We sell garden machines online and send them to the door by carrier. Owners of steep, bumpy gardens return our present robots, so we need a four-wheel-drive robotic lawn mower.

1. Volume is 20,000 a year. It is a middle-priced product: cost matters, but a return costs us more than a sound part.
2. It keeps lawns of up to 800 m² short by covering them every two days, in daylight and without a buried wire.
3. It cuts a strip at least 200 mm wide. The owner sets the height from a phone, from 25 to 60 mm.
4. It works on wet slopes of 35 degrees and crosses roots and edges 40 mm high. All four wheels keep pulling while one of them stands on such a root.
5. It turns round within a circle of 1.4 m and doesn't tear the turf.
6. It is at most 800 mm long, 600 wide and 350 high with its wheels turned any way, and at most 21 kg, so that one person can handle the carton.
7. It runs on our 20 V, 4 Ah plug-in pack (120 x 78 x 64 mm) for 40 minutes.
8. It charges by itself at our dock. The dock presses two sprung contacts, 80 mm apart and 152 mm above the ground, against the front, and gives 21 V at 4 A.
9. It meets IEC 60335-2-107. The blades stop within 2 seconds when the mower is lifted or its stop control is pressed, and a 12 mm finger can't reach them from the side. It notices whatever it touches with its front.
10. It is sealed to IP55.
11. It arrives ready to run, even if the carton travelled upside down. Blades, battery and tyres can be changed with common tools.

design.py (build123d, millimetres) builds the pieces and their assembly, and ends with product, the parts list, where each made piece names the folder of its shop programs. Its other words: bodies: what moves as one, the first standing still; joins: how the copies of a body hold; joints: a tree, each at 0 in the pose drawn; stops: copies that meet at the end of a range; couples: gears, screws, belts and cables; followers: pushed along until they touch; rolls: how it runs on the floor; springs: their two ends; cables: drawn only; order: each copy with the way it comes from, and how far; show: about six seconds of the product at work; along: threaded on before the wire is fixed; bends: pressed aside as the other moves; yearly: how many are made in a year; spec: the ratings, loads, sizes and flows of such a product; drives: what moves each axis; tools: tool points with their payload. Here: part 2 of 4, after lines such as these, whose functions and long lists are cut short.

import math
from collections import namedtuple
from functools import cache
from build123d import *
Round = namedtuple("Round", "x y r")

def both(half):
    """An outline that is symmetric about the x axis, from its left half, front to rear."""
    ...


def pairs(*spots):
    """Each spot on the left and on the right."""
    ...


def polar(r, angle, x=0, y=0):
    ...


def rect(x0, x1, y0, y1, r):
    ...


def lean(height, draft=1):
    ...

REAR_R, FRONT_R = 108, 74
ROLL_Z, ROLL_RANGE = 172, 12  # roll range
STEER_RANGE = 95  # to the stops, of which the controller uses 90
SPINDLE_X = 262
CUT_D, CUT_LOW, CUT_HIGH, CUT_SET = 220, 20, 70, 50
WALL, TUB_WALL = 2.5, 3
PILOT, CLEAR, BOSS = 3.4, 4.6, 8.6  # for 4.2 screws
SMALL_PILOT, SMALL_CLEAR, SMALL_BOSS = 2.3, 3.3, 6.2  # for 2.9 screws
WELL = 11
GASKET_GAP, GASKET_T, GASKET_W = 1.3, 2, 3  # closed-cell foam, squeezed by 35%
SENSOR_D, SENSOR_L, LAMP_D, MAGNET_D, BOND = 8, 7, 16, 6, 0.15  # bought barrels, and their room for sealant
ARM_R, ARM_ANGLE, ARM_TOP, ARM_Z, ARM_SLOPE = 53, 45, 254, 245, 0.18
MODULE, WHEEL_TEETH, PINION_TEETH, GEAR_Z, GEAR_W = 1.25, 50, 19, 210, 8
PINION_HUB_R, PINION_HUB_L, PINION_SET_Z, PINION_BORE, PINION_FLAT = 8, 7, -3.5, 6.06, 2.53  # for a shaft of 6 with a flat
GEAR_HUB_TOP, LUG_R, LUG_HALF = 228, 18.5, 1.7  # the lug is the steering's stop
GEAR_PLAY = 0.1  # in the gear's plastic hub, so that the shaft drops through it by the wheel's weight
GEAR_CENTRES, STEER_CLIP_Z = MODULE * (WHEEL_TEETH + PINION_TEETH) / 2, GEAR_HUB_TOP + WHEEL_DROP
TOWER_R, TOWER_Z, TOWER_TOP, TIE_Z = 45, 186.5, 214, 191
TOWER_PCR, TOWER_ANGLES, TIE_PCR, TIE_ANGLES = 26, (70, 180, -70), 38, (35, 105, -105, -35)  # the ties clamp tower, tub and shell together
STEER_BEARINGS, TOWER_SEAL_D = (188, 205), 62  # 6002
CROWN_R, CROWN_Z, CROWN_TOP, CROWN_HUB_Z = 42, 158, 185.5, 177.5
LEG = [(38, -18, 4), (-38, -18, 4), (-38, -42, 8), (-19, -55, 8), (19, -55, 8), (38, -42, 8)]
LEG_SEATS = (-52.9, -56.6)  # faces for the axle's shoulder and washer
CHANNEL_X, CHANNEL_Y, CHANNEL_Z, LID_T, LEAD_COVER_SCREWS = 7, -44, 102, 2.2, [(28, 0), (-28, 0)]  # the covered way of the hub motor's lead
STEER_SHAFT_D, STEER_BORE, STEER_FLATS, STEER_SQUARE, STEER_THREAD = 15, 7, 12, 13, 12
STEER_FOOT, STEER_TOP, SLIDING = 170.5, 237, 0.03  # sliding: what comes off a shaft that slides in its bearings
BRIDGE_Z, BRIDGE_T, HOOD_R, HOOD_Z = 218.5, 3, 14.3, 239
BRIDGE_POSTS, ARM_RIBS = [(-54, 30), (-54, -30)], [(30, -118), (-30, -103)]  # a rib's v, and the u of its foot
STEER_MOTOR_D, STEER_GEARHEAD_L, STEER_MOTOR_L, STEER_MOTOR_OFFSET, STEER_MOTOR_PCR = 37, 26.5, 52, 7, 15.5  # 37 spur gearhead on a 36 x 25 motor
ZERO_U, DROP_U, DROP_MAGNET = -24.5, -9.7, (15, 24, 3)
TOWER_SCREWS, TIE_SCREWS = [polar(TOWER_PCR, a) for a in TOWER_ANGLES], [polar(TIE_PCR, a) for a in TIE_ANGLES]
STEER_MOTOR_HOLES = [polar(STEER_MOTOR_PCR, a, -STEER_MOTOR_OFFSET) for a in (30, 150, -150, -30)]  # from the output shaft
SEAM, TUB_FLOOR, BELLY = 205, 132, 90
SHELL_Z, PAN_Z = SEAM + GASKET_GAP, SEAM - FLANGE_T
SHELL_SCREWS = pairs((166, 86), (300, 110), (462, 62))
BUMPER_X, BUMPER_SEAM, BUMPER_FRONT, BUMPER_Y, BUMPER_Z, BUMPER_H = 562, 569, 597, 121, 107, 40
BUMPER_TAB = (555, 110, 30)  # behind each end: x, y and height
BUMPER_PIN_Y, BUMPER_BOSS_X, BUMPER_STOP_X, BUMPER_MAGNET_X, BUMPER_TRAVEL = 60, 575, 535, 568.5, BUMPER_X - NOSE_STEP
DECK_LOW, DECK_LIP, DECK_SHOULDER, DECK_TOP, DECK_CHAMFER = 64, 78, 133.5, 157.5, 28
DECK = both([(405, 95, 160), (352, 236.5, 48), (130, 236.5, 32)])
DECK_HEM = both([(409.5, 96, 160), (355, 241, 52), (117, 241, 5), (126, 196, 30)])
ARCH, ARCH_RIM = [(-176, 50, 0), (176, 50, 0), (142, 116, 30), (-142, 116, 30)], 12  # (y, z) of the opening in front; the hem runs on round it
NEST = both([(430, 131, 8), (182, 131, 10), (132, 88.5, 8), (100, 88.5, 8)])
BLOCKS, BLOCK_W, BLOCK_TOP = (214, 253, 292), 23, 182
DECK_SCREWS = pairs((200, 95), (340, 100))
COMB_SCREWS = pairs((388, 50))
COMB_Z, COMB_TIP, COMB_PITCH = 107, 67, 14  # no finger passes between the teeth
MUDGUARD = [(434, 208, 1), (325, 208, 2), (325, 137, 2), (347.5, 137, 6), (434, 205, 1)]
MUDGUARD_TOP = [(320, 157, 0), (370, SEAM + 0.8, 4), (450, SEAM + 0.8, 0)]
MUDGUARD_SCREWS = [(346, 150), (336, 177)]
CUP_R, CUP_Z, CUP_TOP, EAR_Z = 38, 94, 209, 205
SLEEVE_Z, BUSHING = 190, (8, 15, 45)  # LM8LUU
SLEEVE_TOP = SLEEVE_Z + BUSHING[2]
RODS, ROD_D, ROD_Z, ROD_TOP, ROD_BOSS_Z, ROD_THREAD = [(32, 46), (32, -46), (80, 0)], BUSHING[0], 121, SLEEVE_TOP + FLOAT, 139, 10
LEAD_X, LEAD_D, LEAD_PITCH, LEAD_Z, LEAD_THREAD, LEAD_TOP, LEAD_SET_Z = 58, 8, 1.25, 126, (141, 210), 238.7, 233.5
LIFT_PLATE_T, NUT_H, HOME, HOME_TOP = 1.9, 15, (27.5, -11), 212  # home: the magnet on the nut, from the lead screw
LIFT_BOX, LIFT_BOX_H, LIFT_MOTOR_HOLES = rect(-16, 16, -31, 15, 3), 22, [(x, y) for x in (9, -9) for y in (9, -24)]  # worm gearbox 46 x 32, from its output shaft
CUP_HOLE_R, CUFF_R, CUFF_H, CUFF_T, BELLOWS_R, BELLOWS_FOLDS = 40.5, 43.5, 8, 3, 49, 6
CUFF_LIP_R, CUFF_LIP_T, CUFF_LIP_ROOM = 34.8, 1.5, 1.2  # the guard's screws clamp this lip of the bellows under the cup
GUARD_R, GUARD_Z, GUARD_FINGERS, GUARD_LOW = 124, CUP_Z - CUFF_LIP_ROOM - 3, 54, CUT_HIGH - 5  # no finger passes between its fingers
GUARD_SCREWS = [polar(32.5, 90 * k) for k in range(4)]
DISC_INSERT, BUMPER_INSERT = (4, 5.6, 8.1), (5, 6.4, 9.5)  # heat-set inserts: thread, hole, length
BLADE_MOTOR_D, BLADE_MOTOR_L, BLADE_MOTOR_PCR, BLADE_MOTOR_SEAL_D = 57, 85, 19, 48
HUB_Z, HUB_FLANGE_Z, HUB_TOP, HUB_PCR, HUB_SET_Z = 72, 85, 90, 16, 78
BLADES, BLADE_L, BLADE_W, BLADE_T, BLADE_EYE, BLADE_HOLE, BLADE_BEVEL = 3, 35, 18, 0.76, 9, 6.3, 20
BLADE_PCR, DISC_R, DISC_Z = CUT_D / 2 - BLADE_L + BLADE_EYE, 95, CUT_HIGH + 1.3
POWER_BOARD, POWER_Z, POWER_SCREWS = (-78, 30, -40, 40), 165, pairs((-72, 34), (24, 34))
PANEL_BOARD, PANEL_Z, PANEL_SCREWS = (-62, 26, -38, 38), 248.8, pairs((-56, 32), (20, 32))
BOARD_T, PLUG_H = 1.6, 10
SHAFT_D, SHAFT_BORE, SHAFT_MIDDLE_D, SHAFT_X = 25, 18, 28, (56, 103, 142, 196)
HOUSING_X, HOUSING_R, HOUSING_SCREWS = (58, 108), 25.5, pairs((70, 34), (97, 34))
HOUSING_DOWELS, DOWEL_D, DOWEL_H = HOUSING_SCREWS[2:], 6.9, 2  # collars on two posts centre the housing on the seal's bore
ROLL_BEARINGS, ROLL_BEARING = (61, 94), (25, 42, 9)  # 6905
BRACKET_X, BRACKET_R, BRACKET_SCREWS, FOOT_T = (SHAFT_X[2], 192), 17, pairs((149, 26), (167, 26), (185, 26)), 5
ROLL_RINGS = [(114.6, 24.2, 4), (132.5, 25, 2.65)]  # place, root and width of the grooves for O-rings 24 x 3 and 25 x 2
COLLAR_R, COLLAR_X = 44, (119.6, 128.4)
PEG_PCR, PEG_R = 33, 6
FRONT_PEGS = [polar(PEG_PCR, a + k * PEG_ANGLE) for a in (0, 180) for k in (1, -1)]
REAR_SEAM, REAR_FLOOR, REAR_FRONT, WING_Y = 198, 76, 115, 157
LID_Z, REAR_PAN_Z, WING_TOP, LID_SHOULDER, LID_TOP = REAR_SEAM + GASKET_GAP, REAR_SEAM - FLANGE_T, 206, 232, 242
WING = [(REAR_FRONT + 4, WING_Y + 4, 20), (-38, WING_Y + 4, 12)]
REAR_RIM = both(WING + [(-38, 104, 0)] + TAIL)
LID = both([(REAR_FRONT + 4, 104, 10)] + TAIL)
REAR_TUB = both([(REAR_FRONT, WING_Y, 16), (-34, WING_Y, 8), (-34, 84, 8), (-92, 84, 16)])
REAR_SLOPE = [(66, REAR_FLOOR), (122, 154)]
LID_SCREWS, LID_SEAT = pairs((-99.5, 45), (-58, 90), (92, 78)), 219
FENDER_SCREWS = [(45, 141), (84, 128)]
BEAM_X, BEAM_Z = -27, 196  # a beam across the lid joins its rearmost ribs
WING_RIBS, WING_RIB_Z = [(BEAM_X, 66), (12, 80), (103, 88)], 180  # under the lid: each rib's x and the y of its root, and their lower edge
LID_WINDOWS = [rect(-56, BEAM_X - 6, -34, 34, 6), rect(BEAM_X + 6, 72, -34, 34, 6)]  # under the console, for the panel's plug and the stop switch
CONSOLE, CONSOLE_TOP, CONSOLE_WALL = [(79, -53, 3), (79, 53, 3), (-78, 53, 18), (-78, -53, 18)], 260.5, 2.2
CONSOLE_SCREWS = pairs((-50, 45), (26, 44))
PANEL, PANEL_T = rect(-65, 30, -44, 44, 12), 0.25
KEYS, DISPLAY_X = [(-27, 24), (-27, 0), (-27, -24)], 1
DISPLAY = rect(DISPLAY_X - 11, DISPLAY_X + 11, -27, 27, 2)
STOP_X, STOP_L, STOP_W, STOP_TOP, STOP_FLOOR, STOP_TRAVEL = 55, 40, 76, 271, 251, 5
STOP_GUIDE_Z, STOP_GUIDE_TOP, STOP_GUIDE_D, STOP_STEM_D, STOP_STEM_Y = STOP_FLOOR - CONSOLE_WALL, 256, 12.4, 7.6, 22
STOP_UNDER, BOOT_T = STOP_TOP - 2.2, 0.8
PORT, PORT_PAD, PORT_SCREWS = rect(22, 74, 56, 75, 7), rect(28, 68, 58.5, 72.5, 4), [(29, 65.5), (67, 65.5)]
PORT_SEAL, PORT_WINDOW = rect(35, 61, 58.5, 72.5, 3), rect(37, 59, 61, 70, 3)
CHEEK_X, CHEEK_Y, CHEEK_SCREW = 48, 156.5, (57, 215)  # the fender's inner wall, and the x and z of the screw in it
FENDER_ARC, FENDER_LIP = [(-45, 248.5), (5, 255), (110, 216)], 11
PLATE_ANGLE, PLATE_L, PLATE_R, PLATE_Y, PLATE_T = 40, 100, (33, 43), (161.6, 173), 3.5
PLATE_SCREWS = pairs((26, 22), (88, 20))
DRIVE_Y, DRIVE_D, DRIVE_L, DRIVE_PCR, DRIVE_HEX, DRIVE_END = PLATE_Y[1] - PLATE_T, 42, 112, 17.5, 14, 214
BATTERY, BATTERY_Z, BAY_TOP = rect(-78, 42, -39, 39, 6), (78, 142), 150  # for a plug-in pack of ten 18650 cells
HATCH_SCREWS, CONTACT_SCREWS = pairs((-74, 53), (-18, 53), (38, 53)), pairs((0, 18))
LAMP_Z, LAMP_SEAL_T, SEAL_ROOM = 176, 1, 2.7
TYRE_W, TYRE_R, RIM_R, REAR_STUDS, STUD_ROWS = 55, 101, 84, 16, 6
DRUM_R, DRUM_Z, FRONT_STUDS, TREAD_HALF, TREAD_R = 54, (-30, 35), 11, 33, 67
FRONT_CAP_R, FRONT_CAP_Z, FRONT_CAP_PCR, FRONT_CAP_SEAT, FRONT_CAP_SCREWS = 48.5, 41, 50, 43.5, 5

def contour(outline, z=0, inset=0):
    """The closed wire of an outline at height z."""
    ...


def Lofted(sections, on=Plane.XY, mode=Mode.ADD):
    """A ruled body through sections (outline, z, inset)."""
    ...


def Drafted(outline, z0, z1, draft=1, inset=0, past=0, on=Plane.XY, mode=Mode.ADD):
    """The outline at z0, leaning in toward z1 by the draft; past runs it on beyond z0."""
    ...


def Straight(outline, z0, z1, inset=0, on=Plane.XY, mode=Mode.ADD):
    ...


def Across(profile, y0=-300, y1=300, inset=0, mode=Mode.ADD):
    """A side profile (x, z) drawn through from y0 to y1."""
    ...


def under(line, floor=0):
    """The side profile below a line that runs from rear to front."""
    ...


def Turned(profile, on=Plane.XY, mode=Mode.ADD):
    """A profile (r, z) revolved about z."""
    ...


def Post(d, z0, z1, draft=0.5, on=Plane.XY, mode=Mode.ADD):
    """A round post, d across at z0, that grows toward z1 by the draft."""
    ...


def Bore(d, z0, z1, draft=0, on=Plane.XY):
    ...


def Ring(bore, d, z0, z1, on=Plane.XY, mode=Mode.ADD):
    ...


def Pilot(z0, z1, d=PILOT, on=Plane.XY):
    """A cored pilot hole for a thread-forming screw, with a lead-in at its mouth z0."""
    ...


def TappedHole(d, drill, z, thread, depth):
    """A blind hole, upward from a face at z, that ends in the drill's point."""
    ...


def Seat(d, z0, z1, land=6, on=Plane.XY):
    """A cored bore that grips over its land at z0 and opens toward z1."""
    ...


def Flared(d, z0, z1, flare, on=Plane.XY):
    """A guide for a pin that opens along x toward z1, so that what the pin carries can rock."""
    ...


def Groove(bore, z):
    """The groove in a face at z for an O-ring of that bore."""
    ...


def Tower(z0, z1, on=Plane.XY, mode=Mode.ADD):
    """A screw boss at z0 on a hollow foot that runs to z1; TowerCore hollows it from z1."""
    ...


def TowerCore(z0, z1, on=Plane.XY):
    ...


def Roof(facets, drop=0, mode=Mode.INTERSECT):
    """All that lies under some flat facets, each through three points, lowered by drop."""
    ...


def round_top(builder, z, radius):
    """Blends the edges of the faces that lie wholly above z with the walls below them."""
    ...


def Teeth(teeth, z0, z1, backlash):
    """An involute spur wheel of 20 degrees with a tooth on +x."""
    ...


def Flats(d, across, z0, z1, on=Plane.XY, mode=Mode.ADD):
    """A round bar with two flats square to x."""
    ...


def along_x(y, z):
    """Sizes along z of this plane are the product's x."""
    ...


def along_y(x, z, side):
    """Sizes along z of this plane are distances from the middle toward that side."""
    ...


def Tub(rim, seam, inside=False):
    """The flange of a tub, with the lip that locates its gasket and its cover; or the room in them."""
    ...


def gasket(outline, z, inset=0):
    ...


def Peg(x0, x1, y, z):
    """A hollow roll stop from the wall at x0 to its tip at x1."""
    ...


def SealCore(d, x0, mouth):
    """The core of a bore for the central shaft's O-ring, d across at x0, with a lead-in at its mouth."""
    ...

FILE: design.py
def make_bumper():
    bar = rect(-BUMPER_Y, BUMPER_Y, BUMPER_Z - BUMPER_H / 2, BUMPER_Z + BUMPER_H / 2, 5)
    bow = both([(BUMPER_FRONT, 62, 200), (585, BUMPER_Y + 3, 0), (540, BUMPER_Y + 3, 0)])
    with BuildPart() as bumper:
        Drafted(bar, BUMPER_X, BUMPER_FRONT + 2, 1.5, on=Plane.YZ)
        Straight(bow, 60, 150, mode=Mode.INTERSECT)
        front = [e for f in bumper.faces() if f.bounding_box().min.X > BUMPER_X + 10 for e in f.edges()]
        fillet([e for e in front if front.count(e) == 1], 3)
        Drafted(bar, BUMPER_X, BUMPER_SEAM, 1.5, -0.5, on=Plane.YZ)  # its seam, as a step
        with BuildPart(mode=Mode.SUBTRACT):
            Drafted(bar, BUMPER_X, BUMPER_FRONT + 2, 1.5, WALL, 1, Plane.YZ)
            Straight(bow, 60, 150, WALL, mode=Mode.INTERSECT)
            for y in (BUMPER_PIN_Y, -BUMPER_PIN_Y):
                Bore(2 * BUMPER_INSERT[1], BUMPER_BOSS_X, BUMPER_FRONT, 0.6, along_x(y, BUMPER_Z))
            Bore(SMALL_BOSS, BUMPER_MAGNET_X, BUMPER_FRONT, 0.6, along_x(0, BUMPER_Z))
            for y in (95, 30, -30, -95):
                Drafted(rect(y - 0.7, y + 0.7, 80, 135, 0), BUMPER_X + 12, BUMPER_FRONT, -0.5, on=Plane.YZ, mode=Mode.SUBTRACT)
        x, y, height = BUMPER_TAB
        with BuildPart():
            for side in (1, -1):
                Drafted(rect(side * y - 1.1, side * y + 1.1, BUMPER_Z - height / 2, BUMPER_Z + height / 2, 0), x, BUMPER_FRONT, -0.6, on=Plane.YZ)
            Straight(bow, 60, 150, 1, mode=Mode.INTERSECT)
        for y in (BUMPER_PIN_Y, -BUMPER_PIN_Y):
            Bore(BUMPER_INSERT[1], BUMPER_BOSS_X + BUMPER_INSERT[2] + 1, BUMPER_BOSS_X - 1, on=along_x(y, BUMPER_Z))
            Bore(5.6, BUMPER_FRONT - 3.5, BUMPER_BOSS_X, 0.5, along_x(y, BUMPER_Z))
        Pilot(BUMPER_MAGNET_X, BUMPER_FRONT - 3.5, SMALL_PILOT, along_x(0, BUMPER_Z))
    return bumper.part


def make_deck():
    def body(t):
        with BuildPart() as solid:
            slant = lean(DECK_SHOULDER - DECK_LIP, 4)
            Lofted([(DECK, DECK_LIP - 6, t - 0.4), (DECK, DECK_SHOULDER - 0.4 * t, t + slant), (DECK, DECK_TOP - t, DECK_CHAMFER + 0.4 * t)])
            Drafted(DECK_HEM, DECK_LOW, DECK_LIP - t, 2, t, t)
            with BuildPart():
                Drafted(DECK_HEM, DECK_LOW, DECK_SHOULDER, 2, t, t)
                Straight(ARCH, 340, 420, t - ARCH_RIM, Plane.YZ, Mode.INTERSECT)
            for x in BLOCKS:
                for side in (1, -1):
                    with BuildPart():
                        Drafted(rect(x - BLOCK_W / 2, x + BLOCK_W / 2, *sorted((side * 120, side * 195)), 0), DECK_TOP, BLOCK_TOP + 1, 3, t, 5)
                        Roof([[(0, side * 134, BLOCK_TOP), (1, side * 134, BLOCK_TOP), (0, side * 146, 178)], [(0, side * 146, 178), (1, side * 146, 178), (0, side * 180, DECK_TOP)]], 1.1 * t)
            Drafted(NEST, TUB_FLOOR - t, 200, -1, -t, mode=Mode.SUBTRACT)
        return solid.part
    with BuildPart() as deck:
        add(body(0))
        Drafted(rect(182, 330, -135.4, -132.2, 0), DECK_TOP, PAN_Z - 0.5, 0.6, past=1)
        add(body(WALL), mode=Mode.SUBTRACT)
        Straight(ARCH, 365, 420, on=Plane.YZ, mode=Mode.SUBTRACT)
        Drafted([Round(SPINDLE_X + 40, 0, 66), Round(SPINDLE_X - 5, 0, 62)], TUB_FLOOR - 4, TUB_FLOOR + 1, -2, mode=Mode.SUBTRACT)
        with Locations(*DECK_SCREWS, *COMB_SCREWS):
            Bore(CLEAR, TUB_FLOOR - 4, TUB_FLOOR + 1, 0.5)
        with Locations(*SHELL_SCREWS[:4]):
            Bore(14, TUB_FLOOR - 4, TUB_FLOOR + 1, 1)
        with Locations(*pairs(*MUDGUARD_SCREWS)):
            Bore(CLEAR, DECK_TOP - 4, DECK_TOP + 1, 0.5)
    return deck.part


def make_comb():
    front = lambda y: 410 - max(abs(y) - 99, 0) / 4.6
    top = TUB_FLOOR - WALL
    with BuildPart() as comb:
        Drafted(both([(411, 99, 40), (front(152) + 1, 152, 2), (388.5, 152, 1), (394, 133, 4), (378, 112, 8)]), COMB_Z, COMB_Z + 3, 2)
        with Locations(*COMB_SCREWS):
            Post(15, top, COMB_Z + 1, 1)
            Bore(10, top - WALL, COMB_Z - 1, 1)
            Bore(CLEAR, top - 4, top + 1, 0.5)
        for k in range(-11, 11):
            y = (k + 0.5) * COMB_PITCH
            Drafted(rect(front(y) - 8.9, front(y) - 0.4, y - 2, y + 2, 1), COMB_Z, COMB_TIP, 0.7, past=1)
    return comb.part


def mudguard(side):
    with BuildPart() as guard:
        Drafted(MUDGUARD, SEAM + 1, 135, -1)
        Across(under(MUDGUARD_TOP, 120), mode=Mode.INTERSECT)
        with BuildPart(mode=Mode.SUBTRACT):
            Across(under(MUDGUARD_TOP, 110), inset=WALL)
            Drafted(rect(300, 470, 100, 205.6, 0), SEAM, 110, -1, mode=Mode.INTERSECT)
            with Locations(*MUDGUARD_SCREWS):
                Bore(BOSS, DECK_TOP, SEAM, 0.6)
        Across(under([(320, 163, 0), (346, 146.5, 0), (350.7, 146.5, 0), (351.5, 160.5, 0), (364.5, 160.5, 0), (410, 203, 0), (450, 203, 0)], 100), 198, 220, mode=Mode.SUBTRACT)
        for x, y in MUDGUARD_SCREWS:
            with Locations((x, y)):
                Pilot(DECK_TOP, x - 166.8)
        if side < 0:
            mirror(about=Plane.XZ, mode=Mode.REPLACE)
    return guard.part


def make_left_mudguard():
    return mudguard(1)


def make_right_mudguard():
    return mudguard(-1)


# ---------------------------------------------------------------- steering and front wheels, about the steering axis above the collar


def tower_seats(stock=0):
    """The lower and the upper seat for a 6002 bearing, each from its mouth to its shoulder; as moulded they have stock and draft."""
    (low, high), width, r = STEER_BEARINGS, 9, 15.96
    return [[(r - stock + (0.2 if stock else 0.6), mouth), *([] if stock else [(r, mouth + way * 2)]), (r - stock, shoulder)] for mouth, way, shoulder in ((TOWER_Z, 1, low + width), (TOWER_TOP, -1, high))]


def make_tower(stock=0):
    lower, upper = tower_seats(stock)
    with BuildPart() as tower:
        Turned([*lower, (13.6, lower[-1][1]), (13.4, upper[-1][1]), *reversed(upper),
                (19.3, TOWER_TOP), (19.7, PAN_Z), (TOWER_R - 0.3, PAN_Z), (TOWER_R, TOWER_Z), (TOWER_R - 2.6, TOWER_Z), (TOWER_R - 2.9, PAN_Z - 3), (19.4, PAN_Z - 3), (19.2, TOWER_Z)])
        with Locations(*TOWER_SCREWS):
            Post(BOSS, TOWER_Z + 0.3, PAN_Z - 1, 1)
        with Locations(*TIE_SCREWS):
            Post(BOSS + 1, TIE_Z, PAN_Z - 1, 1)
        for angles, foot in (((0, 150, -150, *TOWER_ANGLES), TOWER_Z + 1), (TIE_ANGLES, TIE_Z + 0.5)):
            with Locations(*(Rot(0, 0, a) for a in angles)):
                Drafted(rect(18, TOWER_R - 1.5, -0.9, 0.9, 0), foot, PAN_Z - 2, -1)
        with Locations(*TOWER_SCREWS):
            Pilot(PAN_Z, TOWER_Z + 1.6)
        with Locations(*TIE_SCREWS):
            Bore(CLEAR, TIE_Z - 1, PAN_Z + 1, 0.5)
        Groove(TOWER_SEAL_D, PAN_Z)
    return tower.part


SQUARE_Z = CROWN_HUB_Z + 1.6


def steering_shaft_profile():
    """From its foot: the thread, the square for the wheel arm, the collar that carries the mower, and the shank; then its two grooves."""
    r, m, collar = (STEER_SHAFT_D - SLIDING) / 2, STEER_THREAD / 2, STEER_BEARINGS[0]
    profile = [(m - 0.6, STEER_FOOT), (m, STEER_FOOT + 0.6), (m, SQUARE_Z), (7.5, SQUARE_Z), (8.5, SQUARE_Z + 1), (8.5, CROWN_TOP), (10, CROWN_TOP), (10, collar), (r, collar), (r, STEER_TOP - 1), (r - 0.6, STEER_TOP)]
    return profile, [(m - 0.7, CROWN_HUB_Z, SQUARE_Z), (7.15, STEER_CLIP_Z, STEER_CLIP_Z + 1.1)]  # thread relief, DIN 471 15


def make_steering_shaft():
    profile, grooves = steering_shaft_profile()
    with BuildPart() as shaft:
        Turned([(STEER_BORE / 2, STEER_FOOT), *profile, (STEER_BORE / 2, STEER_TOP)])
        for r, z0, z1 in grooves:
            Ring(2 * r, 20, z0, z1, mode=Mode.SUBTRACT)
        with PolarLocations(0, 2):
            Straight(rect((STEER_FLATS - SLIDING) / 2, 12, -10, 10, 0), TOWER_TOP - 0.2, STEER_TOP + 1, mode=Mode.SUBTRACT)
        with PolarLocations(0, 4):
            Straight(rect((STEER_SQUARE - SLIDING) / 2, 12, -10, 10, 0), CROWN_HUB_Z, CROWN_TOP, mode=Mode.SUBTRACT)
    return shaft.part


GEAR_BORE = (STEER_SHAFT_D + GEAR_PLAY, STEER_FLATS + GEAR_PLAY)


def make_steering_gear(core=None):
    """Its teeth hang round the tower's spigot, and the shaft slides in its hub. With a core, the gear as moulded: a round hole in place of the broached one."""
    top = GEAR_Z + GEAR_W
    with BuildPart() as gear:
        Teeth(WHEEL_TEETH, GEAR_Z, top, 0.15)
        Bore(53.6, TOWER_TOP + 1, GEAR_Z - 1, 2)
        Turned([(0, TOWER_TOP), (10, TOWER_TOP), (10.8, top - 3), (10.8, top), (10.5, GEAR_HUB_TOP), (0, GEAR_HUB_TOP)])
        Drafted(rect(9, LUG_R, -LUG_HALF, LUG_HALF, 0), top, top + 6, past=1)
        with Locations((ZERO_U, 0)):  # pocket for the magnet that marks straight ahead
            Bore(MAGNET_D + BOND, top - 2, top + 1)
        if core:
            Bore(core, GEAR_HUB_TOP + 1, TOWER_TOP - 1, 0.6)
        else:
            Flats(*GEAR_BORE, TOWER_TOP - 1, GEAR_HUB_TOP + 1, mode=Mode.SUBTRACT)
        r, flat, z0, z1 = GEAR_BORE[0] / 2, GEAR_BORE[1] / 2, TOWER_TOP - 1, TOWER_TOP + 1
        with BuildPart(mode=Mode.SUBTRACT):  # lead-in for the shaft
            Turned([(0, z0), (r + 1, z0), (r, z1), (0, z1)])
            Across([(-flat - 1, z0), (flat + 1, z0), (flat, z1), (-flat, z1)], mode=Mode.INTERSECT)
    return gear.part


PINION_HUB = [(PINION_HUB_R - 0.5, -PINION_HUB_L), (PINION_HUB_R, 0.5 - PINION_HUB_L), (PINION_HUB_R, 0)]


def make_steering_pinion():
    with BuildPart() as pinion:
        Teeth(PINION_TEETH, 0, GEAR_W, 0.1)
        Turned([(0, -PINION_HUB_L), *PINION_HUB, (0, 0)])
        with BuildPart(mode=Mode.SUBTRACT):
            Post(PINION_BORE, -PINION_HUB_L - 1, GEAR_W + 1, 0)
            Straight(rect(PINION_FLAT, 5, -5, 5, 0), -PINION_HUB_L - 2, GEAR_W + 2, mode=Mode.SUBTRACT)
        Bore(4, 1, PINION_HUB_R + 1, on=along_x(0, PINION_SET_Z))
    return pinion.part


def make_motor_bridge():
    """It carries the motor and both sensors and keeps the gear down; the ends of its hood stop the gear's lug."""
    top, u = BRIDGE_Z + BRIDGE_T, -GEAR_CENTRES
    outline = [(0, 0, 0), (*polar(23, STEER_RANGE), 3), Round(*BRIDGE_POSTS[0], 8.5), Round(u - STEER_MOTOR_OFFSET, 0, 23.5), Round(*BRIDGE_POSTS[1], 8.5), (*polar(23, -STEER_RANGE), 3)]
    with BuildPart() as bridge:
        Post(2 * HOOD_R + 5, HOOD_Z + WALL, BRIDGE_Z, 0.6)
        Straight(rect(-80, 20, -40, 40, 0), BRIDGE_Z, top)
        Drafted(outline, BRIDGE_Z, HOOD_Z + WALL + 1, inset=LUG_HALF, mode=Mode.INTERSECT)
        for at, z in ((ZERO_U, BRIDGE_Z), (DROP_U, HOOD_Z)):
            with Locations((at, 0)):
                Post(11.8, z + SENSOR_L, z + 2, 1)
                Bore(SENSOR_D + BOND, z - 1, z + SENSOR_L + 1)
        Bore(2 * HOOD_R - 0.4, HOOD_Z, BRIDGE_Z - 1, 0.6)
        Bore(6.6, HOOD_Z + WALL + 1, HOOD_Z - 1, 1)
        with Locations(*BRIDGE_POSTS):
            Bore(CLEAR - 0.2, BRIDGE_Z - 1, top + 1, 0.5)
        with Locations((u, 0)):
            Bore(12.1, BRIDGE_Z - 1, top + 1, 0.5)
            with Locations(*STEER_MOTOR_HOLES):
                Turned([(0, BRIDGE_Z - 1), (4.36, BRIDGE_Z - 1), (1.7, BRIDGE_Z + 1.66), (1.65, top + 1), (0, top + 1)], mode=Mode.SUBTRACT)
    return bridge.part


ARM_SQUARE = [polar(STEER_SQUARE / math.sqrt(2), ARM_ANGLE + 45 + 90 * k) for k in range(4)]  # it sets the wheel straight when the gear's magnet is under its sensor


@cache
def wheel_arm_blank():
    low = FRONT_R - 20
    with BuildPart() as arm:
        Post(2 * CROWN_R, CROWN_TOP, CROWN_Z, 1.5)
        with BuildPart():  # pads round the crown, the wide ones with a line down the middle
            Post(2 * CROWN_R + 4, CROWN_TOP - 0.6, CROWN_Z, 1.5)
            with BuildPart(mode=Mode.INTERSECT):
                with PolarLocations(0, 4):
                    Drafted(rect(35, 50, -22, 22, 0), CROWN_Z, CROWN_TOP, 2, past=1)
                with PolarLocations(0, 4, 45):
                    Drafted(rect(38, 50, -3, 3, 0), CROWN_Z, CROWN_TOP, 2, past=1)
            with PolarLocations(CROWN_R + 2, 4):
                Lofted([([(x, 0), (x + 2, -2), (x + 2, 2)], z, 0) for x, z in ((-0.6, CROWN_TOP), (0.15, CROWN_Z - 1))], mode=Mode.SUBTRACT)
        Drafted(LEG, CROWN_Z, CROWN_TOP - 6, 1.5, past=CROWN_Z - low + 2)
        with BuildPart(mode=Mode.SUBTRACT):
            Post(2 * CROWN_R - 6, CROWN_TOP - 3.5, CROWN_Z - 1, 2)
            Drafted(LEG, CROWN_Z, CROWN_TOP - 9.5, 1.5, 5, CROWN_Z - low + 3)
            Bore(26, CROWN_HUB_Z, CROWN_TOP, 2.5)
            with Locations(*LEAD_COVER_SCREWS):
                Bore(8.6, CROWN_Z + LID_T, CROWN_TOP, 2)
            for x in (CHANNEL_X, -CHANNEL_X):  # the walls of the lead's channel
                Drafted(rect(x - 0.8, x + 0.8, -60, CHANNEL_Y, 0), CHANNEL_Z, CROWN_TOP, -1, mode=Mode.SUBTRACT)
        # room for the tyre, and the leg's taper
        Straight([(-42.5, 40), (60, 40), (60, CROWN_Z), (-39.5, CROWN_Z)], -60, 60, on=Plane.YZ, mode=Mode.SUBTRACT)
        for side in (1, -1):
            Across([(side * x, z) for x, z in ((0, 40), (60, 40), (60, CROWN_Z), (42, CROWN_Z), (18, low + 8), (9, low), (0, low))][::side], -70, -30, mode=Mode.SUBTRACT)
        Bore(STEER_SQUARE - 1.2, CROWN_TOP + 1, CROWN_HUB_Z - 1, 2)
    return arm.part


def wheel_arm_pins():
    """The axle's two seats and its hole with flats, cored by a slide from each side."""
    with BuildPart() as outer:
        Post(25, LEG_SEATS[0], LEG_SEATS[0] + 4, 2, along_y(0, FRONT_R, 1))
    with BuildPart() as inner:
        Post(25, -LEG_SEATS[1], 4 - LEG_SEATS[1], 2, along_y(0, FRONT_R, -1))
        Flats(12.3, 10.2, -LEG_SEATS[0], -LEG_SEATS[1] + 1, along_y(0, FRONT_R, -1))
    return outer.part, inner.part


def make_wheel_arm():
    with BuildPart() as arm:
        add(wheel_arm_blank())
        add(wheel_arm_pins(), mode=Mode.SUBTRACT)
        Straight(ARM_SQUARE, CROWN_HUB_Z - 1, CROWN_TOP + 1, mode=Mode.SUBTRACT)
        with Locations(*LEAD_COVER_SCREWS):
            TappedHole(4, 3.3, CROWN_Z + LID_T, 8, 11)
    return arm.part


def make_lead_cover():
    """It shuts the crown from below and the channel down the leg, so that the hub motor's lead never meets the tyre."""
    back, half = CHANNEL_Y + 1.5, CHANNEL_X + 4
    with BuildPart() as cover:
        Post(2 * CROWN_R - 5.6, CROWN_Z, CROWN_Z + LID_T, 2)
        Drafted(rect(-half, half, back, -30, 0), CROWN_Z + LID_T, CROWN_Z, 0.5)
        Drafted(rect(-half, half, back, back + 2.6, 0), CROWN_Z + LID_T, CHANNEL_Z, 0.5)
        with Locations(*LEAD_COVER_SCREWS):
            Bore(4.4, CROWN_Z - 1, CROWN_Z + LID_T + 1, 0.5)
    return cover.part


def Stud(angle, z, r0, r1, root, tip):
    """A tread stud from radius r0 to r1; root and tip are its sizes round and across the tread."""
    at = Plane((0, 0, z), x_dir=(*polar(1, angle + 90), 0), z_dir=(*polar(1, angle), 0))
    return Solid.make_loft([contour(rect(-a / 2, a / 2, -b / 2, b / 2, 0), r) for (a, b), r in ((root, r0), (tip, r1))], True).moved(at.location)


def Ribs(count, r0, r1, z0, z1, t, start=0):
    """Radial ribs, t thick at z0 and thicker toward z1."""
    with PolarLocations(0, count, start):
        Drafted(rect(r0, r1, -t / 2, t / 2, 0), z0, z1, -0.6)


def make_front_tyre():
    half, wall = TREAD_HALF, DRUM_Z[1]
    with BuildPart() as tyre:
        Turned([(41, wall), (59, wall), (TREAD_R - 5, wall - 5), (TREAD_R - 4.3, -half), (TREAD_R - 1, -half), (TREAD_R + 0.8, 0, 300), (TREAD_R - 1, half), (59, FRONT_CAP_Z - 2), (50 - 5, FRONT_CAP_Z), (41.2, FRONT_CAP_Z)])
        Ribs(2 * FRONT_STUDS, DRUM_R, TREAD_R - 3.5, DRUM_Z[0], wall + 1, 2.2, 90 + 90 / FRONT_STUDS)
        studs = []
        for row in range(STUD_ROWS):
            z = (STUD_ROWS / 2 - 0.5 - row) * 10.8
            studs += [Stud(90 + (k + row % 2 / 2) * 360 / FRONT_STUDS, z, TREAD_R - 2, FRONT_R - abs(z) ** 2 / 700, (11.5, 10.4), (5.5, 5)) for k in range(FRONT_STUDS)]
        add(studs)
        with PolarLocations(FRONT_CAP_PCR, FRONT_CAP_SCREWS, 90):
            Bore(7.2, wall - 1, FRONT_CAP_Z + 1, 0.5)
    return tyre.part


def make_front_cap():
    r, z = FRONT_CAP_R, FRONT_CAP_Z
    with BuildPart() as cap:
        Turned([(0, z), (r, z), (r - 0.05, z + 3, 2), (41, z + 12, 6), (20, z + 14, 150), (0, z + 14)])
        with PolarLocations(FRONT_CAP_PCR, FRONT_CAP_SCREWS, 90):
            Post(12.6, FRONT_CAP_SEAT + 2, z, 2)
        with BuildPart(mode=Mode.SUBTRACT):
            Turned([(0, z - 1), (r - 2.1, z - 1), (r - 2.4, z + 2), (40, z + 9.9, 4), (20, z + 11.8, 150), (0, z + 11.8)])
            with PolarLocations(FRONT_CAP_PCR, FRONT_CAP_SCREWS, 90):
                Bore(12.9, z - 1, z + 14, 1)
        with PolarLocations(FRONT_CAP_PCR, FRONT_CAP_SCREWS, 90):
            Post(6.9, DRUM_Z[1], z + 1, 1)
            Bore(8.6, FRONT_CAP_SEAT, z + 16, 2)
            Bore(4.3, DRUM_Z[1] - 1, z + 4, 0.5)
    return cap.part


# ---------------------------------------------------------------- cutting unit, about the spindle


def make_motor_cup(bore=BUSHING[1], draft=0):
    top_r, sleeve = CUP_R + lean(CUP_TOP - CUP_Z, 0.55), BUSHING[1] / 2 + 2.7
    with BuildPart() as cup:
        Turned([(0, CUP_Z), (CUP_R, CUP_Z, 1), (top_r, CUP_TOP), (0, CUP_TOP)])
        Drafted([Round(LEAD_X, 0, 13), Round(*RODS[0], sleeve + 2), Round(0, 0, top_r + 4), Round(*RODS[1], sleeve + 2)], CUP_TOP, EAR_Z, 2)
        for x, y in RODS[:2]:
            with Locations(Rot(0, 0, math.degrees(math.atan2(y, x)))):
                Drafted(rect(CUP_R - 1, math.hypot(x, y), -1.1, 1.1, 0), SLEEVE_Z + 5, EAR_Z + 1, -1)
        with Locations(*RODS[:2]):
            Turned([(0, SLEEVE_Z), (sleeve, SLEEVE_Z), (sleeve + 0.3, EAR_Z + 2), (sleeve, SLEEVE_TOP), (0, SLEEVE_TOP)])
            Bore(bore, SLEEVE_Z - 1, SLEEVE_TOP + 1, draft)
        with BuildPart(mode=Mode.SUBTRACT):
            Turned([(0, CUP_Z + 3), (CUP_R - WALL, CUP_Z + 3, 1), (top_r - WALL, CUP_TOP + 1), (0, CUP_TOP + 1)])
            with Locations(*GUARD_SCREWS):
                Bore(SMALL_BOSS + 0.8, CUP_Z + 13, CUP_Z, 0.6)
        with Locations(*GUARD_SCREWS):
            Pilot(CUP_Z, CUP_Z + 11, SMALL_PILOT)
        with Locations((LEAD_X, 0)):
            Bore(13, EAR_Z - 1, CUP_TOP + 1, 1)
        Bore(22.2, CUP_Z - 1, CUP_Z + 4, 0.5)
        Groove(BLADE_MOTOR_SEAL_D, CUP_Z + 3)
        with PolarLocations(BLADE_MOTOR_PCR, 4, 45):
            Bore(4.4, CUP_Z - 1, CUP_Z + 4, 0.5)
    return cup.part


def make_blade_guard():
    """It rises and falls with the blades. Its fingers reach below them, comb the grass in, and ride up over a hump as a skid."""
    r, under, top, inner, cuff = GUARD_R, GUARD_Z, CUP_Z - CUFF_LIP_ROOM, CUT_D / 2 + 4, CUFF_BORES[0] + CUFF_T
    with BuildPart() as guard:
        Turned([(25, CUP_Z), (25.1, under), (r - 3, under), (r - 2.8, under - 7), (r - 0.12, under - 7), (r, top), (CUFF_LIP_R - 0.1, top), (CUFF_LIP_R - 0.2, CUP_Z)])
        Turned([(cuff, top - 1), (cuff + 2.05, top - 1), (cuff + 1.85, CUP_Z + 2.5), (cuff + 0.15, CUP_Z + 2.5)])
        with PolarLocations(0, GUARD_FINGERS):
            Lofted([(rect(inner + a, r - b, -half, half, 0), z, 0) for a, b, half, z in ((-0.5, 0.6, 1.6, under + 1), (-0.2, 0.9, 1.45, GUARD_LOW + 13), (0, 6.5, 1.3, GUARD_LOW))])
        with Locations(*GUARD_SCREWS):
            Bore(SMALL_CLEAR, under - 1, CUP_Z + 1, 0.5)
    return guard.part


def lead_screw_profile():
    low, high = LEAD_THREAD
    return [(2.5, LEAD_Z), (3, LEAD_Z + 0.5), (3, low - 1), (LEAD_D / 2, low), (LEAD_D / 2, high), (3.1, high), (3.1, high + 3), (6, high + 3), (6, LEAD_TOP - 0.5), (5.5, LEAD_TOP)]


def make_lead_screw():
    with BuildPart() as screw:
        Turned([(0, LEAD_Z), *lead_screw_profile(), (3, LEAD_TOP), (3, LEAD_TOP - 12), (0, LEAD_TOP - 13.8)])
        Bore(3, 1, 7, on=along_x(0, LEAD_SET_Z))
    return screw.part


def make_lift_nut(bore=LEAD_D, draft=0):
    eye = RODS[2][0] - LEAD_X
    with BuildPart() as nut:
        Drafted([Round(*HOME, 5.4), Round(eye, 0, 7), Round(0, 0, 9)], EAR_Z, EAR_Z - 3, 2)
        Post(14, EAR_Z - NUT_H, EAR_Z - 1, 1)
        Drafted(rect(5, eye - 5, -0.9, 0.9, 0), EAR_Z - NUT_H + 1, EAR_Z - 1, -1)
        Bore(bore, EAR_Z + 1, EAR_Z - NUT_H - 1, draft)
        with Locations((eye, 0)):
            Post(12.6, EAR_Z - NUT_H, EAR_Z - 1, 1)
            Bore(ROD_D + 0.2, EAR_Z + 1, EAR_Z - NUT_H - 1, 0.5)
        with Locations(HOME):  # at the lowest setting its magnet stands beside the main board's Hall switch
            Post(9.6, HOME_TOP, EAR_Z - 1, 1)
            Seat(MAGNET_D - 0.1, HOME_TOP - 3, HOME_TOP + 1, 2.4)
            Bore(5, HOME_TOP - 5, EAR_Z - 4, 1)
    return nut.part


LIFT_PLATE = [(88, -20, 6), (88, 8, 6), (36, 55, 6), (24, 55, 6), (24, -55, 6), (52, -55, 6)]
LIFT_PLATE_HOLES = [*((x, y, 4.3) for x, y in RODS), (LEAD_X, 0, 6.6), *((LEAD_X + x, y, 3.2) for x, y in LIFT_MOTOR_HOLES)]


def make_lift_plate():
    with BuildPart() as plate:
        Straight(LIFT_PLATE, 0, LIFT_PLATE_T)
        for x, y, d in LIFT_PLATE_HOLES:
            with Locations((x, y)):
                Bore(d, -1, 4)
    return plate.part

def blade_hub_profile():
    return [(8.5, HUB_Z), (9, HUB_Z + 0.5), (9, HUB_FLANGE_Z), (22, HUB_FLANGE_Z), (22, HUB_TOP)]


def make_blade_hub():
    with BuildPart() as hub:
        Turned([(4.01, HUB_Z), *blade_hub_profile(), (4.01, HUB_TOP)])
        with PolarLocations(HUB_PCR, 3, 60):
            Bore(4, HUB_FLANGE_Z - 1, HUB_TOP + 1)
        Bore(4, 2, 10, on=along_x(0, HUB_SET_Z))
    return hub.part


def make_blade_disc():
    z, top, t, (_, hole, depth) = DISC_Z, HUB_FLANGE_Z, 3, DISC_INSERT
    with BuildPart() as disc:
        Turned([(9.1, top), (9.15, top - t), (26, top - t, 5), (52, z, 10), (DISC_R, z, 2), (DISC_R + 0.3, z + 8), (DISC_R - 2.2, z + 8), (DISC_R - 2.5, z + t), (52.6, z + t, 7), (26.6, top, 8)])
        with PolarLocations(BLADE_PCR, BLADES):
            Post(2 * hole, z + depth + 3, z + 1, 1)
            Bore(hole, z - 1, z + depth + 1)
        with PolarLocations(HUB_PCR, 3, 60):
            Bore(4.4, top + 1, top - t - 1, 0.5)
    return disc.part


BLADE = rect(-BLADE_EYE, BLADE_L - BLADE_EYE, -BLADE_W / 2, BLADE_W / 2, 1)


def make_blade():
    run = BLADE_T / math.tan(math.radians(BLADE_BEVEL))
    with BuildPart() as blade:
        Straight(BLADE, 0, BLADE_T)
        Straight([(-BLADE_W / 2, 0), (BLADE_W / 2, 0), (BLADE_W / 2 - run, BLADE_T), (run - BLADE_W / 2, BLADE_T)], -20, 40, on=Plane.YZ, mode=Mode.INTERSECT)
        Bore(BLADE_HOLE, -1, 2)
    return blade.part


# ---------------------------------------------------------------- body joint, about its axis; only the collar shows


def central_shaft_profile():
    """It slides into its bearings and its bracket by hand; then its grooves for two circlips DIN 471 25 and two O-rings."""
    (rear, shoulder, front, tip), r, middle = SHAFT_X, (SHAFT_D - SLIDING) / 2, SHAFT_MIDDLE_D / 2
    profile = [(r - 0.6, rear), (r, rear + 1), (r, shoulder), (middle - 0.6, shoulder), (middle, shoulder + 1), (middle, front - 1), (middle - 0.6, front), (r, front), (r, tip - 1), (r - 0.6, tip)]
    return profile, [(11.95, ROLL_BEARINGS[0] - 1.3, ROLL_BEARINGS[0]), (11.95, BRACKET_X[1], BRACKET_X[1] + 1.3), *((root / 2, x - width / 2, x + width / 2) for x, root, width in ROLL_RINGS)]


def make_central_shaft():
    profile, grooves = central_shaft_profile()
    with BuildPart() as shaft:
        Turned([(SHAFT_BORE / 2, SHAFT_X[0]), *profile, (SHAFT_BORE / 2, SHAFT_X[-1])])
        for r, z0, z1 in grooves:
            Ring(2 * r, 40, z0, z1, mode=Mode.SUBTRACT)
    return shaft.part


@cache
def pillow_block(x0, x1, r, screws, dowels=()):
    """A barrel along x with a foot to each side, solid as the two die halves form it; z = 0 is its axis."""
    reach = max(y for _, y in screws) + 7
    with BuildPart() as block:
        Post(2 * r, x0 - 2, x1 + 2, 0, along_x(0, 0))
        Drafted(rect(x0 - 2, x1 + 2, -reach, reach, 0), 0, FOOT_T, 2)
        Lofted([(rect(x0, x1, -reach - 2, reach + 2, 0), z, lean(z, 1.5)) for z in (-r - 1, 0, r + 1)], mode=Mode.INTERSECT)
        with Locations(*screws):
            Bore(CLEAR, -1, FOOT_T + 1, 2)
        for at in dowels:
            with Locations(at):
                Bore(DOWEL_D - 0.06, DOWEL_H + 0.3, -1, 2)
    return block.part


def bearing_housing_profile():
    (x0, x1), r, clip = HOUSING_X, ROLL_BEARING[1] / 2 - 0.01, ROLL_BEARINGS[1] + ROLL_BEARING[2]
    return [(19, x0 - 1), (19, ROLL_BEARINGS[0]), (r, ROLL_BEARINGS[0]), (r, x1 - 1), (r + 1.2, x1 + 1)], (22.25, clip, clip + 1.85)  # 6905, DIN 472 42


def make_bearing_housing():
    profile, (r, x0, x1) = bearing_housing_profile()
    with BuildPart() as housing:
        add(pillow_block(*HOUSING_X, HOUSING_R, tuple(HOUSING_SCREWS), tuple(HOUSING_DOWELS)))
        Turned([(0, profile[0][1]), *profile, (0, profile[-1][1])], along_x(0, 0), Mode.SUBTRACT)
        Bore(2 * r, x0, x1, on=along_x(0, 0))
    return housing.part


def shaft_bracket_profile():
    (x0, x1), r = BRACKET_X, SHAFT_D / 2
    return [(r + 1.2, x0 - 1), (r, x0 + 1), (r, x1 + 1)]


def make_shaft_bracket():
    profile = shaft_bracket_profile()
    with BuildPart() as bracket:
        add(pillow_block(*BRACKET_X, BRACKET_R, tuple(BRACKET_SCREWS)))
        Turned([(0, profile[0][1]), *profile, (0, profile[-1][1])], along_x(0, 0), Mode.SUBTRACT)
    return bracket.part


SPACER = (37.275, 41.275, ROLL_BEARINGS[1] - ROLL_BEARINGS[0] - ROLL_BEARING[2] - 0.2)


def make_bearing_spacer():
    with BuildPart() as spacer:
        Ring(*SPACER[:2], 0, SPACER[2])
    return spacer.part


def make_joint_collar():
    (x0, x1), r, hub = COLLAR_X, COLLAR_R, SHAFT_MIDDLE_D / 2
    with BuildPart() as collar:
        Turned([(hub + 0.15, x0), (hub + 2.2, x0), (hub + 2.4, x1 - 2.2), (r - 2.4, x1 - 2.2), (r - 2.1, x0), (r, x0), (r - 0.2, x1, 1), (hub + 0.3, x1)])
        with Locations(*FRONT_PEGS):
            Bore(2 * PEG_R + 0.4, x1 - 3, x1 + 1, 0.5)
    return collar.part


# ---------------------------------------------------------------- rear body


def on_plate(u, v):
    """The place (x, z) of a point of the drive plate, whose u runs up and forward from the axle."""
    return polar(u, PLATE_ANGLE, *polar(v, PLATE_ANGLE + 90, 0, REAR_R))


def rear_profile():
    return [(-130, REAR_FLOOR), (*REAR_SLOPE[0], 20), REAR_SLOPE[1], (REAR_SLOPE[1][0], 230), (-130, 230)]


@cache
def rear_tub_blank():
    wells = pairs(*FENDER_SCREWS)
    with BuildPart() as tub:
        Drafted(REAR_TUB, REAR_PAN_Z, REAR_FLOOR - 5, past=1)
        Across(rear_profile(), mode=Mode.INTERSECT)
        Tub(REAR_RIM, REAR_SEAM)
        with BuildPart(mode=Mode.SUBTRACT):
            Drafted(REAR_TUB, REAR_PAN_Z, REAR_FLOOR - 5, inset=TUB_WALL, past=4)
            Across(rear_profile(), inset=TUB_WALL, mode=Mode.INTERSECT)
            Tub(REAR_RIM, REAR_SEAM, inside=True)
            Drafted(BATTERY, BAY_TOP + TUB_WALL, REAR_FLOOR, -0.7, -0.3 - TUB_WALL, mode=Mode.SUBTRACT)
            with Locations(*wells):
                Post(WELL + 2 * WALL, LID_Z, REAR_FLOOR, 0.6, mode=Mode.SUBTRACT)
            with Locations(*HOUSING_SCREWS):
                Tower(ROLL_Z, REAR_FLOOR, mode=Mode.SUBTRACT)
            for _, y in HOUSING_SCREWS[:2]:  # ribs that tie the bearing housing's posts to the bay and the front wall
                Drafted(rect(BATTERY[0][0] + 1, REAR_FRONT, y - 0.7, y + 0.7, 0), ROLL_Z - 4, REAR_FLOOR, -0.55, mode=Mode.SUBTRACT)
            with Locations(*POWER_SCREWS):
                Bore(SMALL_BOSS, POWER_Z, BAY_TOP, 1)
            with Locations(*HATCH_SCREWS):
                Bore(BOSS, REAR_FLOOR + 17, REAR_FLOOR, 1)
        Drafted(BATTERY, BAY_TOP, REAR_FLOOR - 1, -0.7, -0.3, mode=Mode.SUBTRACT)
        for (x, y), foot in zip(LID_SCREWS, [REAR_PAN_Z + 1] * 4 + [REAR_FLOOR] * 2):
            with BuildPart():
                with Locations((x, y)):
                    Post(WELL + 2 * WALL - 1.6, LID_SEAT, foot, 0.6)
                Across(rear_profile(), inset=1, mode=Mode.INTERSECT)
        for spots, seat, well in ((wells, LID_Z, WELL), (LID_SCREWS, LID_SEAT, WELL - 1.2)):
            with Locations(*spots):
                Bore(well, seat - TUB_WALL, REAR_FLOOR - 1, 0.6)
                Bore(CLEAR, seat - TUB_WALL - 1, seat + 1, 0.5)
        with Locations(*HOUSING_SCREWS):
            TowerCore(ROLL_Z, REAR_FLOOR - 1)
            Pilot(ROLL_Z, ROLL_Z - 16)
        with Locations(*HOUSING_DOWELS):
            Turned([(CLEAR / 2, ROLL_Z - 0.5), (DOWEL_D / 2, ROLL_Z - 0.5), (DOWEL_D / 2 - 0.09, ROLL_Z + DOWEL_H), (CLEAR / 2 + 0.05, ROLL_Z + DOWEL_H)])
        with Locations(*POWER_SCREWS):
            Pilot(POWER_Z, BAY_TOP + TUB_WALL, SMALL_PILOT)
        with Locations(*HATCH_SCREWS):
            Pilot(REAR_FLOOR, REAR_FLOOR + 15)
        with Locations(*CONTACT_SCREWS):
            Bore(3.4, BAY_TOP - 1, BAY_TOP + 4, 0.5)
        Bore(12, BAY_TOP - 1, BAY_TOP + 4, 1)
    return tub.part


def rear_tub_seat(side):
    """What a side slide forms: the collar round the gearmotor and the bosses for the drive plate."""
    with BuildPart() as seat:
        Post(DRIVE_D + 7.6, DRIVE_Y - 0.1, WING_Y - 2.5, 1, along_y(0, REAR_R, side))
        for x, z in (on_plate(*p) for p in PLATE_SCREWS):
            Post(BOSS, DRIVE_Y, WING_Y - 2.5, 1, along_y(x, z, side))
    return seat.part


def rear_tub_side_pins(side):
    with BuildPart() as pins:
        Post(DRIVE_D + 0.3, WING_Y - 6, DRIVE_Y, 0.5, along_y(0, REAR_R, side))
        Post(DRIVE_D + 3.2, DRIVE_Y - SEAL_ROOM, 230, 0.5, along_y(0, REAR_R, side))  # O-ring 42 x 2
        for x, z in (on_plate(*p) for p in PLATE_SCREWS):
            Post(PILOT - 0.15, WING_Y + 0.5, DRIVE_Y + 8, 0.5, along_y(x, z, side))
    return pins.part


def rear_tub_spigots():
    with BuildPart() as spigots:
        for side in (1, -1):
            Peg(REAR_FRONT - 2, COLLAR_X[1] - 3, side * PEG_PCR, 0)
        Post(35, REAR_FRONT + 3.5, REAR_FRONT - 2, 1, along_x(0, ROLL_Z))
    return spigots.part


def rear_tub_end_pins():
    with BuildPart() as front:
        SealCore(SHAFT_MIDDLE_D + 0.9, REAR_FRONT - 4.5, REAR_FRONT + 3.5)
    with BuildPart() as rear:
        Post(LAMP_D + BOND, -87, -200, 0.5, along_x(0, LAMP_Z))
    return front.part, rear.part


def make_rear_tub():
    with BuildPart() as tub:
        add(rear_tub_blank())
        add([rear_tub_seat(1), rear_tub_seat(-1), rear_tub_spigots()])
        add([rear_tub_side_pins(1), rear_tub_side_pins(-1), *rear_tub_end_pins()], mode=Mode.SUBTRACT)
    return tub.part


def make_rear_gasket():
    return gasket(REAR_RIM, REAR_SEAM)


@cache
def rear_lid_blank():
    facets = [[(0, 0, LID_TOP), (1, 0, LID_TOP), (0, 1, LID_TOP)], [(98, 0, LID_TOP), (98, 1, LID_TOP), (119, 0, 224)],
              *([(0, side * 77, LID_TOP), (1, side * 77, LID_TOP), (0, side * 104, LID_SHOULDER)] for side in (1, -1))]
    wings = both(WING)
    ramp, front = rect(CONSOLE[0][0] + 0.4, 104, -53, 53, 3), [[(80, 0, CONSOLE_TOP), (80, 1, CONSOLE_TOP), (98.5, 0, LID_TOP)]]
    with BuildPart() as lid:
        Drafted(LID, LID_Z, LID_TOP + 5)
        Roof(facets)
        Drafted(wings, LID_Z, WING_TOP)
        with BuildPart():
            Drafted(ramp, LID_TOP, CONSOLE_TOP - 0.5, 1.5, past=8)
            Roof(front)
        with BuildPart(mode=Mode.SUBTRACT):
            Drafted(LID, LID_Z, LID_TOP + 5, inset=WALL, past=1)
            Roof(facets, WALL)
            Drafted(wings, LID_Z, WING_TOP - WALL, inset=WALL, past=1)
            with BuildPart():
                Drafted(ramp, LID_TOP, CONSOLE_TOP - 0.5, 1.5, WALL, 12)
                Roof(front, 1.4 * WALL)
            for spots, seat in ((LID_SCREWS, LID_SEAT), (pairs(*FENDER_SCREWS), LID_Z)):
                with Locations(*spots):
                    Bore(BOSS - 0.4, seat, LID_TOP, 0.5)
            with Locations(*PORT_SCREWS):
                Bore(SMALL_BOSS, LID_TOP - 10, LID_TOP, 1)
        with BuildPart():  # ribs that hold the wings down on the gasket
            for x, root in WING_RIBS:
                for side in (1, -1):
                    Drafted(rect(x - 0.6, x + 0.6, *sorted((side * root, side * (WING_Y - 6))), 0), WING_RIB_Z, LID_TOP, -0.55)
            half = 0.6 + lean(BEAM_Z - WING_RIB_Z, 0.55)
            Drafted(rect(BEAM_X - half, BEAM_X + half, -70, 70, 0), BEAM_Z, LID_TOP, -0.55)
            with BuildPart(mode=Mode.INTERSECT):
                Drafted(LID, LID_Z, LID_TOP + 5, inset=1, past=LID_Z - WING_RIB_Z + 1)
                Roof(facets, 1)
                Drafted(wings, LID_Z, WING_TOP - 1, inset=1, past=LID_Z - WING_RIB_Z + 1)
        x, z = CHEEK_SCREW
        for side in (1, -1):  # a lug for each fender's side screw
            Drafted(rect(x - 2.9, x + 2.9, *sorted((side * (CHEEK_Y - 10), side * CHEEK_Y)), 0), WING_TOP, z + 3, past=1)
        for x, y in LID_SCREWS:
            with Locations((x, y)):
                Pilot(LID_SEAT, LID_TOP - WALL - max(abs(y) - 76, 0) * 0.38)
        with Locations(*pairs(*FENDER_SCREWS), *CONSOLE_SCREWS):
            Bore(CLEAR, LID_Z - 1, LID_TOP + 1, 0.5)
        with Locations(*PORT_SCREWS):
            Pilot(LID_TOP, LID_TOP - 8.3, SMALL_PILOT)
        for window in (*LID_WINDOWS, PORT_WINDOW):
            Drafted(window, LID_TOP - 4, LID_TOP + 1, -2, mode=Mode.SUBTRACT)
    return lid.part


def rear_lid_pin(side):
    with BuildPart() as pin:
        Post(SMALL_PILOT - 0.1, CHEEK_Y - 8.6, CHEEK_Y + 2, 0.5, along_y(*CHEEK_SCREW, side))
        Post(BOSS, CHEEK_Y + 1, 220, 1, along_y(*CHEEK_SCREW, side))
    return pin.part


def make_rear_lid():
    with BuildPart() as lid:
        add(rear_lid_blank())
        add([rear_lid_pin(1), rear_lid_pin(-1)], mode=Mode.SUBTRACT)
    return lid.part


def make_port_cover():
    with BuildPart() as cover:
        Drafted(PORT, LID_TOP, LID_TOP + 4.5, 3)
        round_top(cover, LID_TOP + 1, 1.5)
        Lofted([(PORT_PAD, LID_TOP + 4, 0), (PORT_PAD, LID_TOP + 8, 0.2), (PORT_PAD, LID_TOP + 9, 1.2)])
        Drafted(PORT_SEAL, LID_TOP, LID_TOP + 6.5, 2, 1.5, mode=Mode.SUBTRACT)
        Drafted(PORT_SEAL, LID_TOP, LID_TOP + GASKET_GAP, 3, -0.3, 1, mode=Mode.SUBTRACT)
        with Locations(*PORT_SCREWS):
            Bore(6.4, LID_TOP + 2, LID_TOP + 10, 2)
            Bore(SMALL_CLEAR, LID_TOP - 1, LID_TOP + 3, 0.5)
    return cover.part


def make_port_gasket():
    with BuildPart() as pad:
        Straight(PORT_SEAL, LID_TOP, LID_TOP + GASKET_T)
    return pad.part


STOP = rect(STOP_X - STOP_L / 2, STOP_X + STOP_L / 2, -STOP_W / 2, STOP_W / 2, 11)
STOP_STEMS = pairs((STOP_X, STOP_STEM_Y))


def make_console():
    t = CONSOLE_WALL
    with BuildPart() as console:
        Drafted(CONSOLE, LID_TOP + GASKET_GAP, CONSOLE_TOP, 1.5)
        round_top(console, LID_TOP + 3, 1.5)
        with BuildPart(mode=Mode.SUBTRACT):
            Drafted(CONSOLE, LID_TOP, CONSOLE_TOP - WALL, 1.5, t, 1)
            Drafted([(70.5, -41.5, 0), (90, -22, 0), (90, 22, 0), (70.5, 41.5, 0), *((x - 3.4, y + math.copysign(3.5, y), r + 3.4) for x, y, r in STOP[2:])], STOP_FLOOR - t, CONSOLE_TOP, -1.5, mode=Mode.SUBTRACT)
            with Locations(*CONSOLE_SCREWS):
                Bore(BOSS - 0.4, LID_TOP, CONSOLE_TOP, 1)
            with Locations(*PANEL_SCREWS):
                Bore(SMALL_BOSS, PANEL_Z + BOARD_T, CONSOLE_TOP, 1)
        with Locations(*CONSOLE_SCREWS):
            Post(BOSS - 0.6, LID_TOP, LID_TOP + 2, 1)
        Drafted(STOP, STOP_FLOOR, CONSOLE_TOP + 1, -1.5, -1.1, mode=Mode.SUBTRACT)
        Drafted(rect(STOP_X + STOP_L / 2 - 1, 85, -3, 3, 0), STOP_FLOOR, CONSOLE_TOP + 1, -2, mode=Mode.SUBTRACT)  # the pocket's drain
        for x, y in STOP_STEMS:  # guides for the button's stems; a boot seals each
            on = Plane((x, y, 0), x_dir=(0, 1, 0), z_dir=(0, 0, 1))
            Post(STOP_GUIDE_D, STOP_GUIDE_TOP, STOP_FLOOR - 1, 0.5, on)
            Flared(STOP_STEM_D + 0.5, STOP_GUIDE_Z - 1, STOP_GUIDE_TOP + 1, 0.7, on)
        Drafted(PANEL, CONSOLE_TOP - PANEL_T, CONSOLE_TOP + 1, -3, -0.2, mode=Mode.SUBTRACT)
        Drafted(DISPLAY, CONSOLE_TOP - 4, CONSOLE_TOP + 1, -2, mode=Mode.SUBTRACT)
        with Locations(*KEYS):
            Bore(16, CONSOLE_TOP - 4, CONSOLE_TOP + 1, 2)
        with Locations((STOP_X, 0)):
            Bore(12.2, STOP_FLOOR - 4, STOP_FLOOR + 1, 0.5)
        with Locations(*CONSOLE_SCREWS):
            Pilot(LID_TOP, LID_TOP + 15)
        with Locations(*PANEL_SCREWS):
            Pilot(PANEL_Z + BOARD_T, PANEL_Z + 10.1, SMALL_PILOT)
    return console.part


def make_console_gasket():
    return gasket(CONSOLE, LID_TOP)


def make_panel():
    with BuildPart() as panel:
        Straight(PANEL, 0, PANEL_T)
    return panel.part


def make_stop_button():
    low, t = STOP_FLOOR + STOP_TRAVEL, STOP_TOP - STOP_UNDER
    with BuildPart() as button:
        Lofted([(STOP, low, 0), (STOP, STOP_TOP - 5, 0.3), (STOP, STOP_TOP - 3.5, 1.6), (STOP, STOP_TOP - 1, 2), (STOP, STOP_TOP, 3.5)])
        Lofted([(STOP, low - 1, t), (STOP, STOP_TOP - 6, t + 0.3), (STOP, STOP_TOP - t, t + 2.2)], mode=Mode.SUBTRACT)
        with Locations(*STOP_STEMS):
            Post(STOP_STEM_D, STOP_GUIDE_Z, STOP_TOP - 1, 0.5)
            Pilot(STOP_GUIDE_Z, STOP_TOP - t - 1)
    return button.part


def fender_top(drop):
    """The side profile under the fender's crown."""
    a, b, c = ((x, z - drop) for x, z in FENDER_ARC)
    arc = Edge.make_three_point_arc(a, b, c)
    face = Face(Wire([arc, *(Edge.make_line(p, q) for p, q in ((c, (c[0], 180)), ((c[0], 180), (a[0], 180)), ((a[0], 180), a)))]))
    return Solid.extrude(face.moved(Plane.XZ.location), (0, 260, 0))
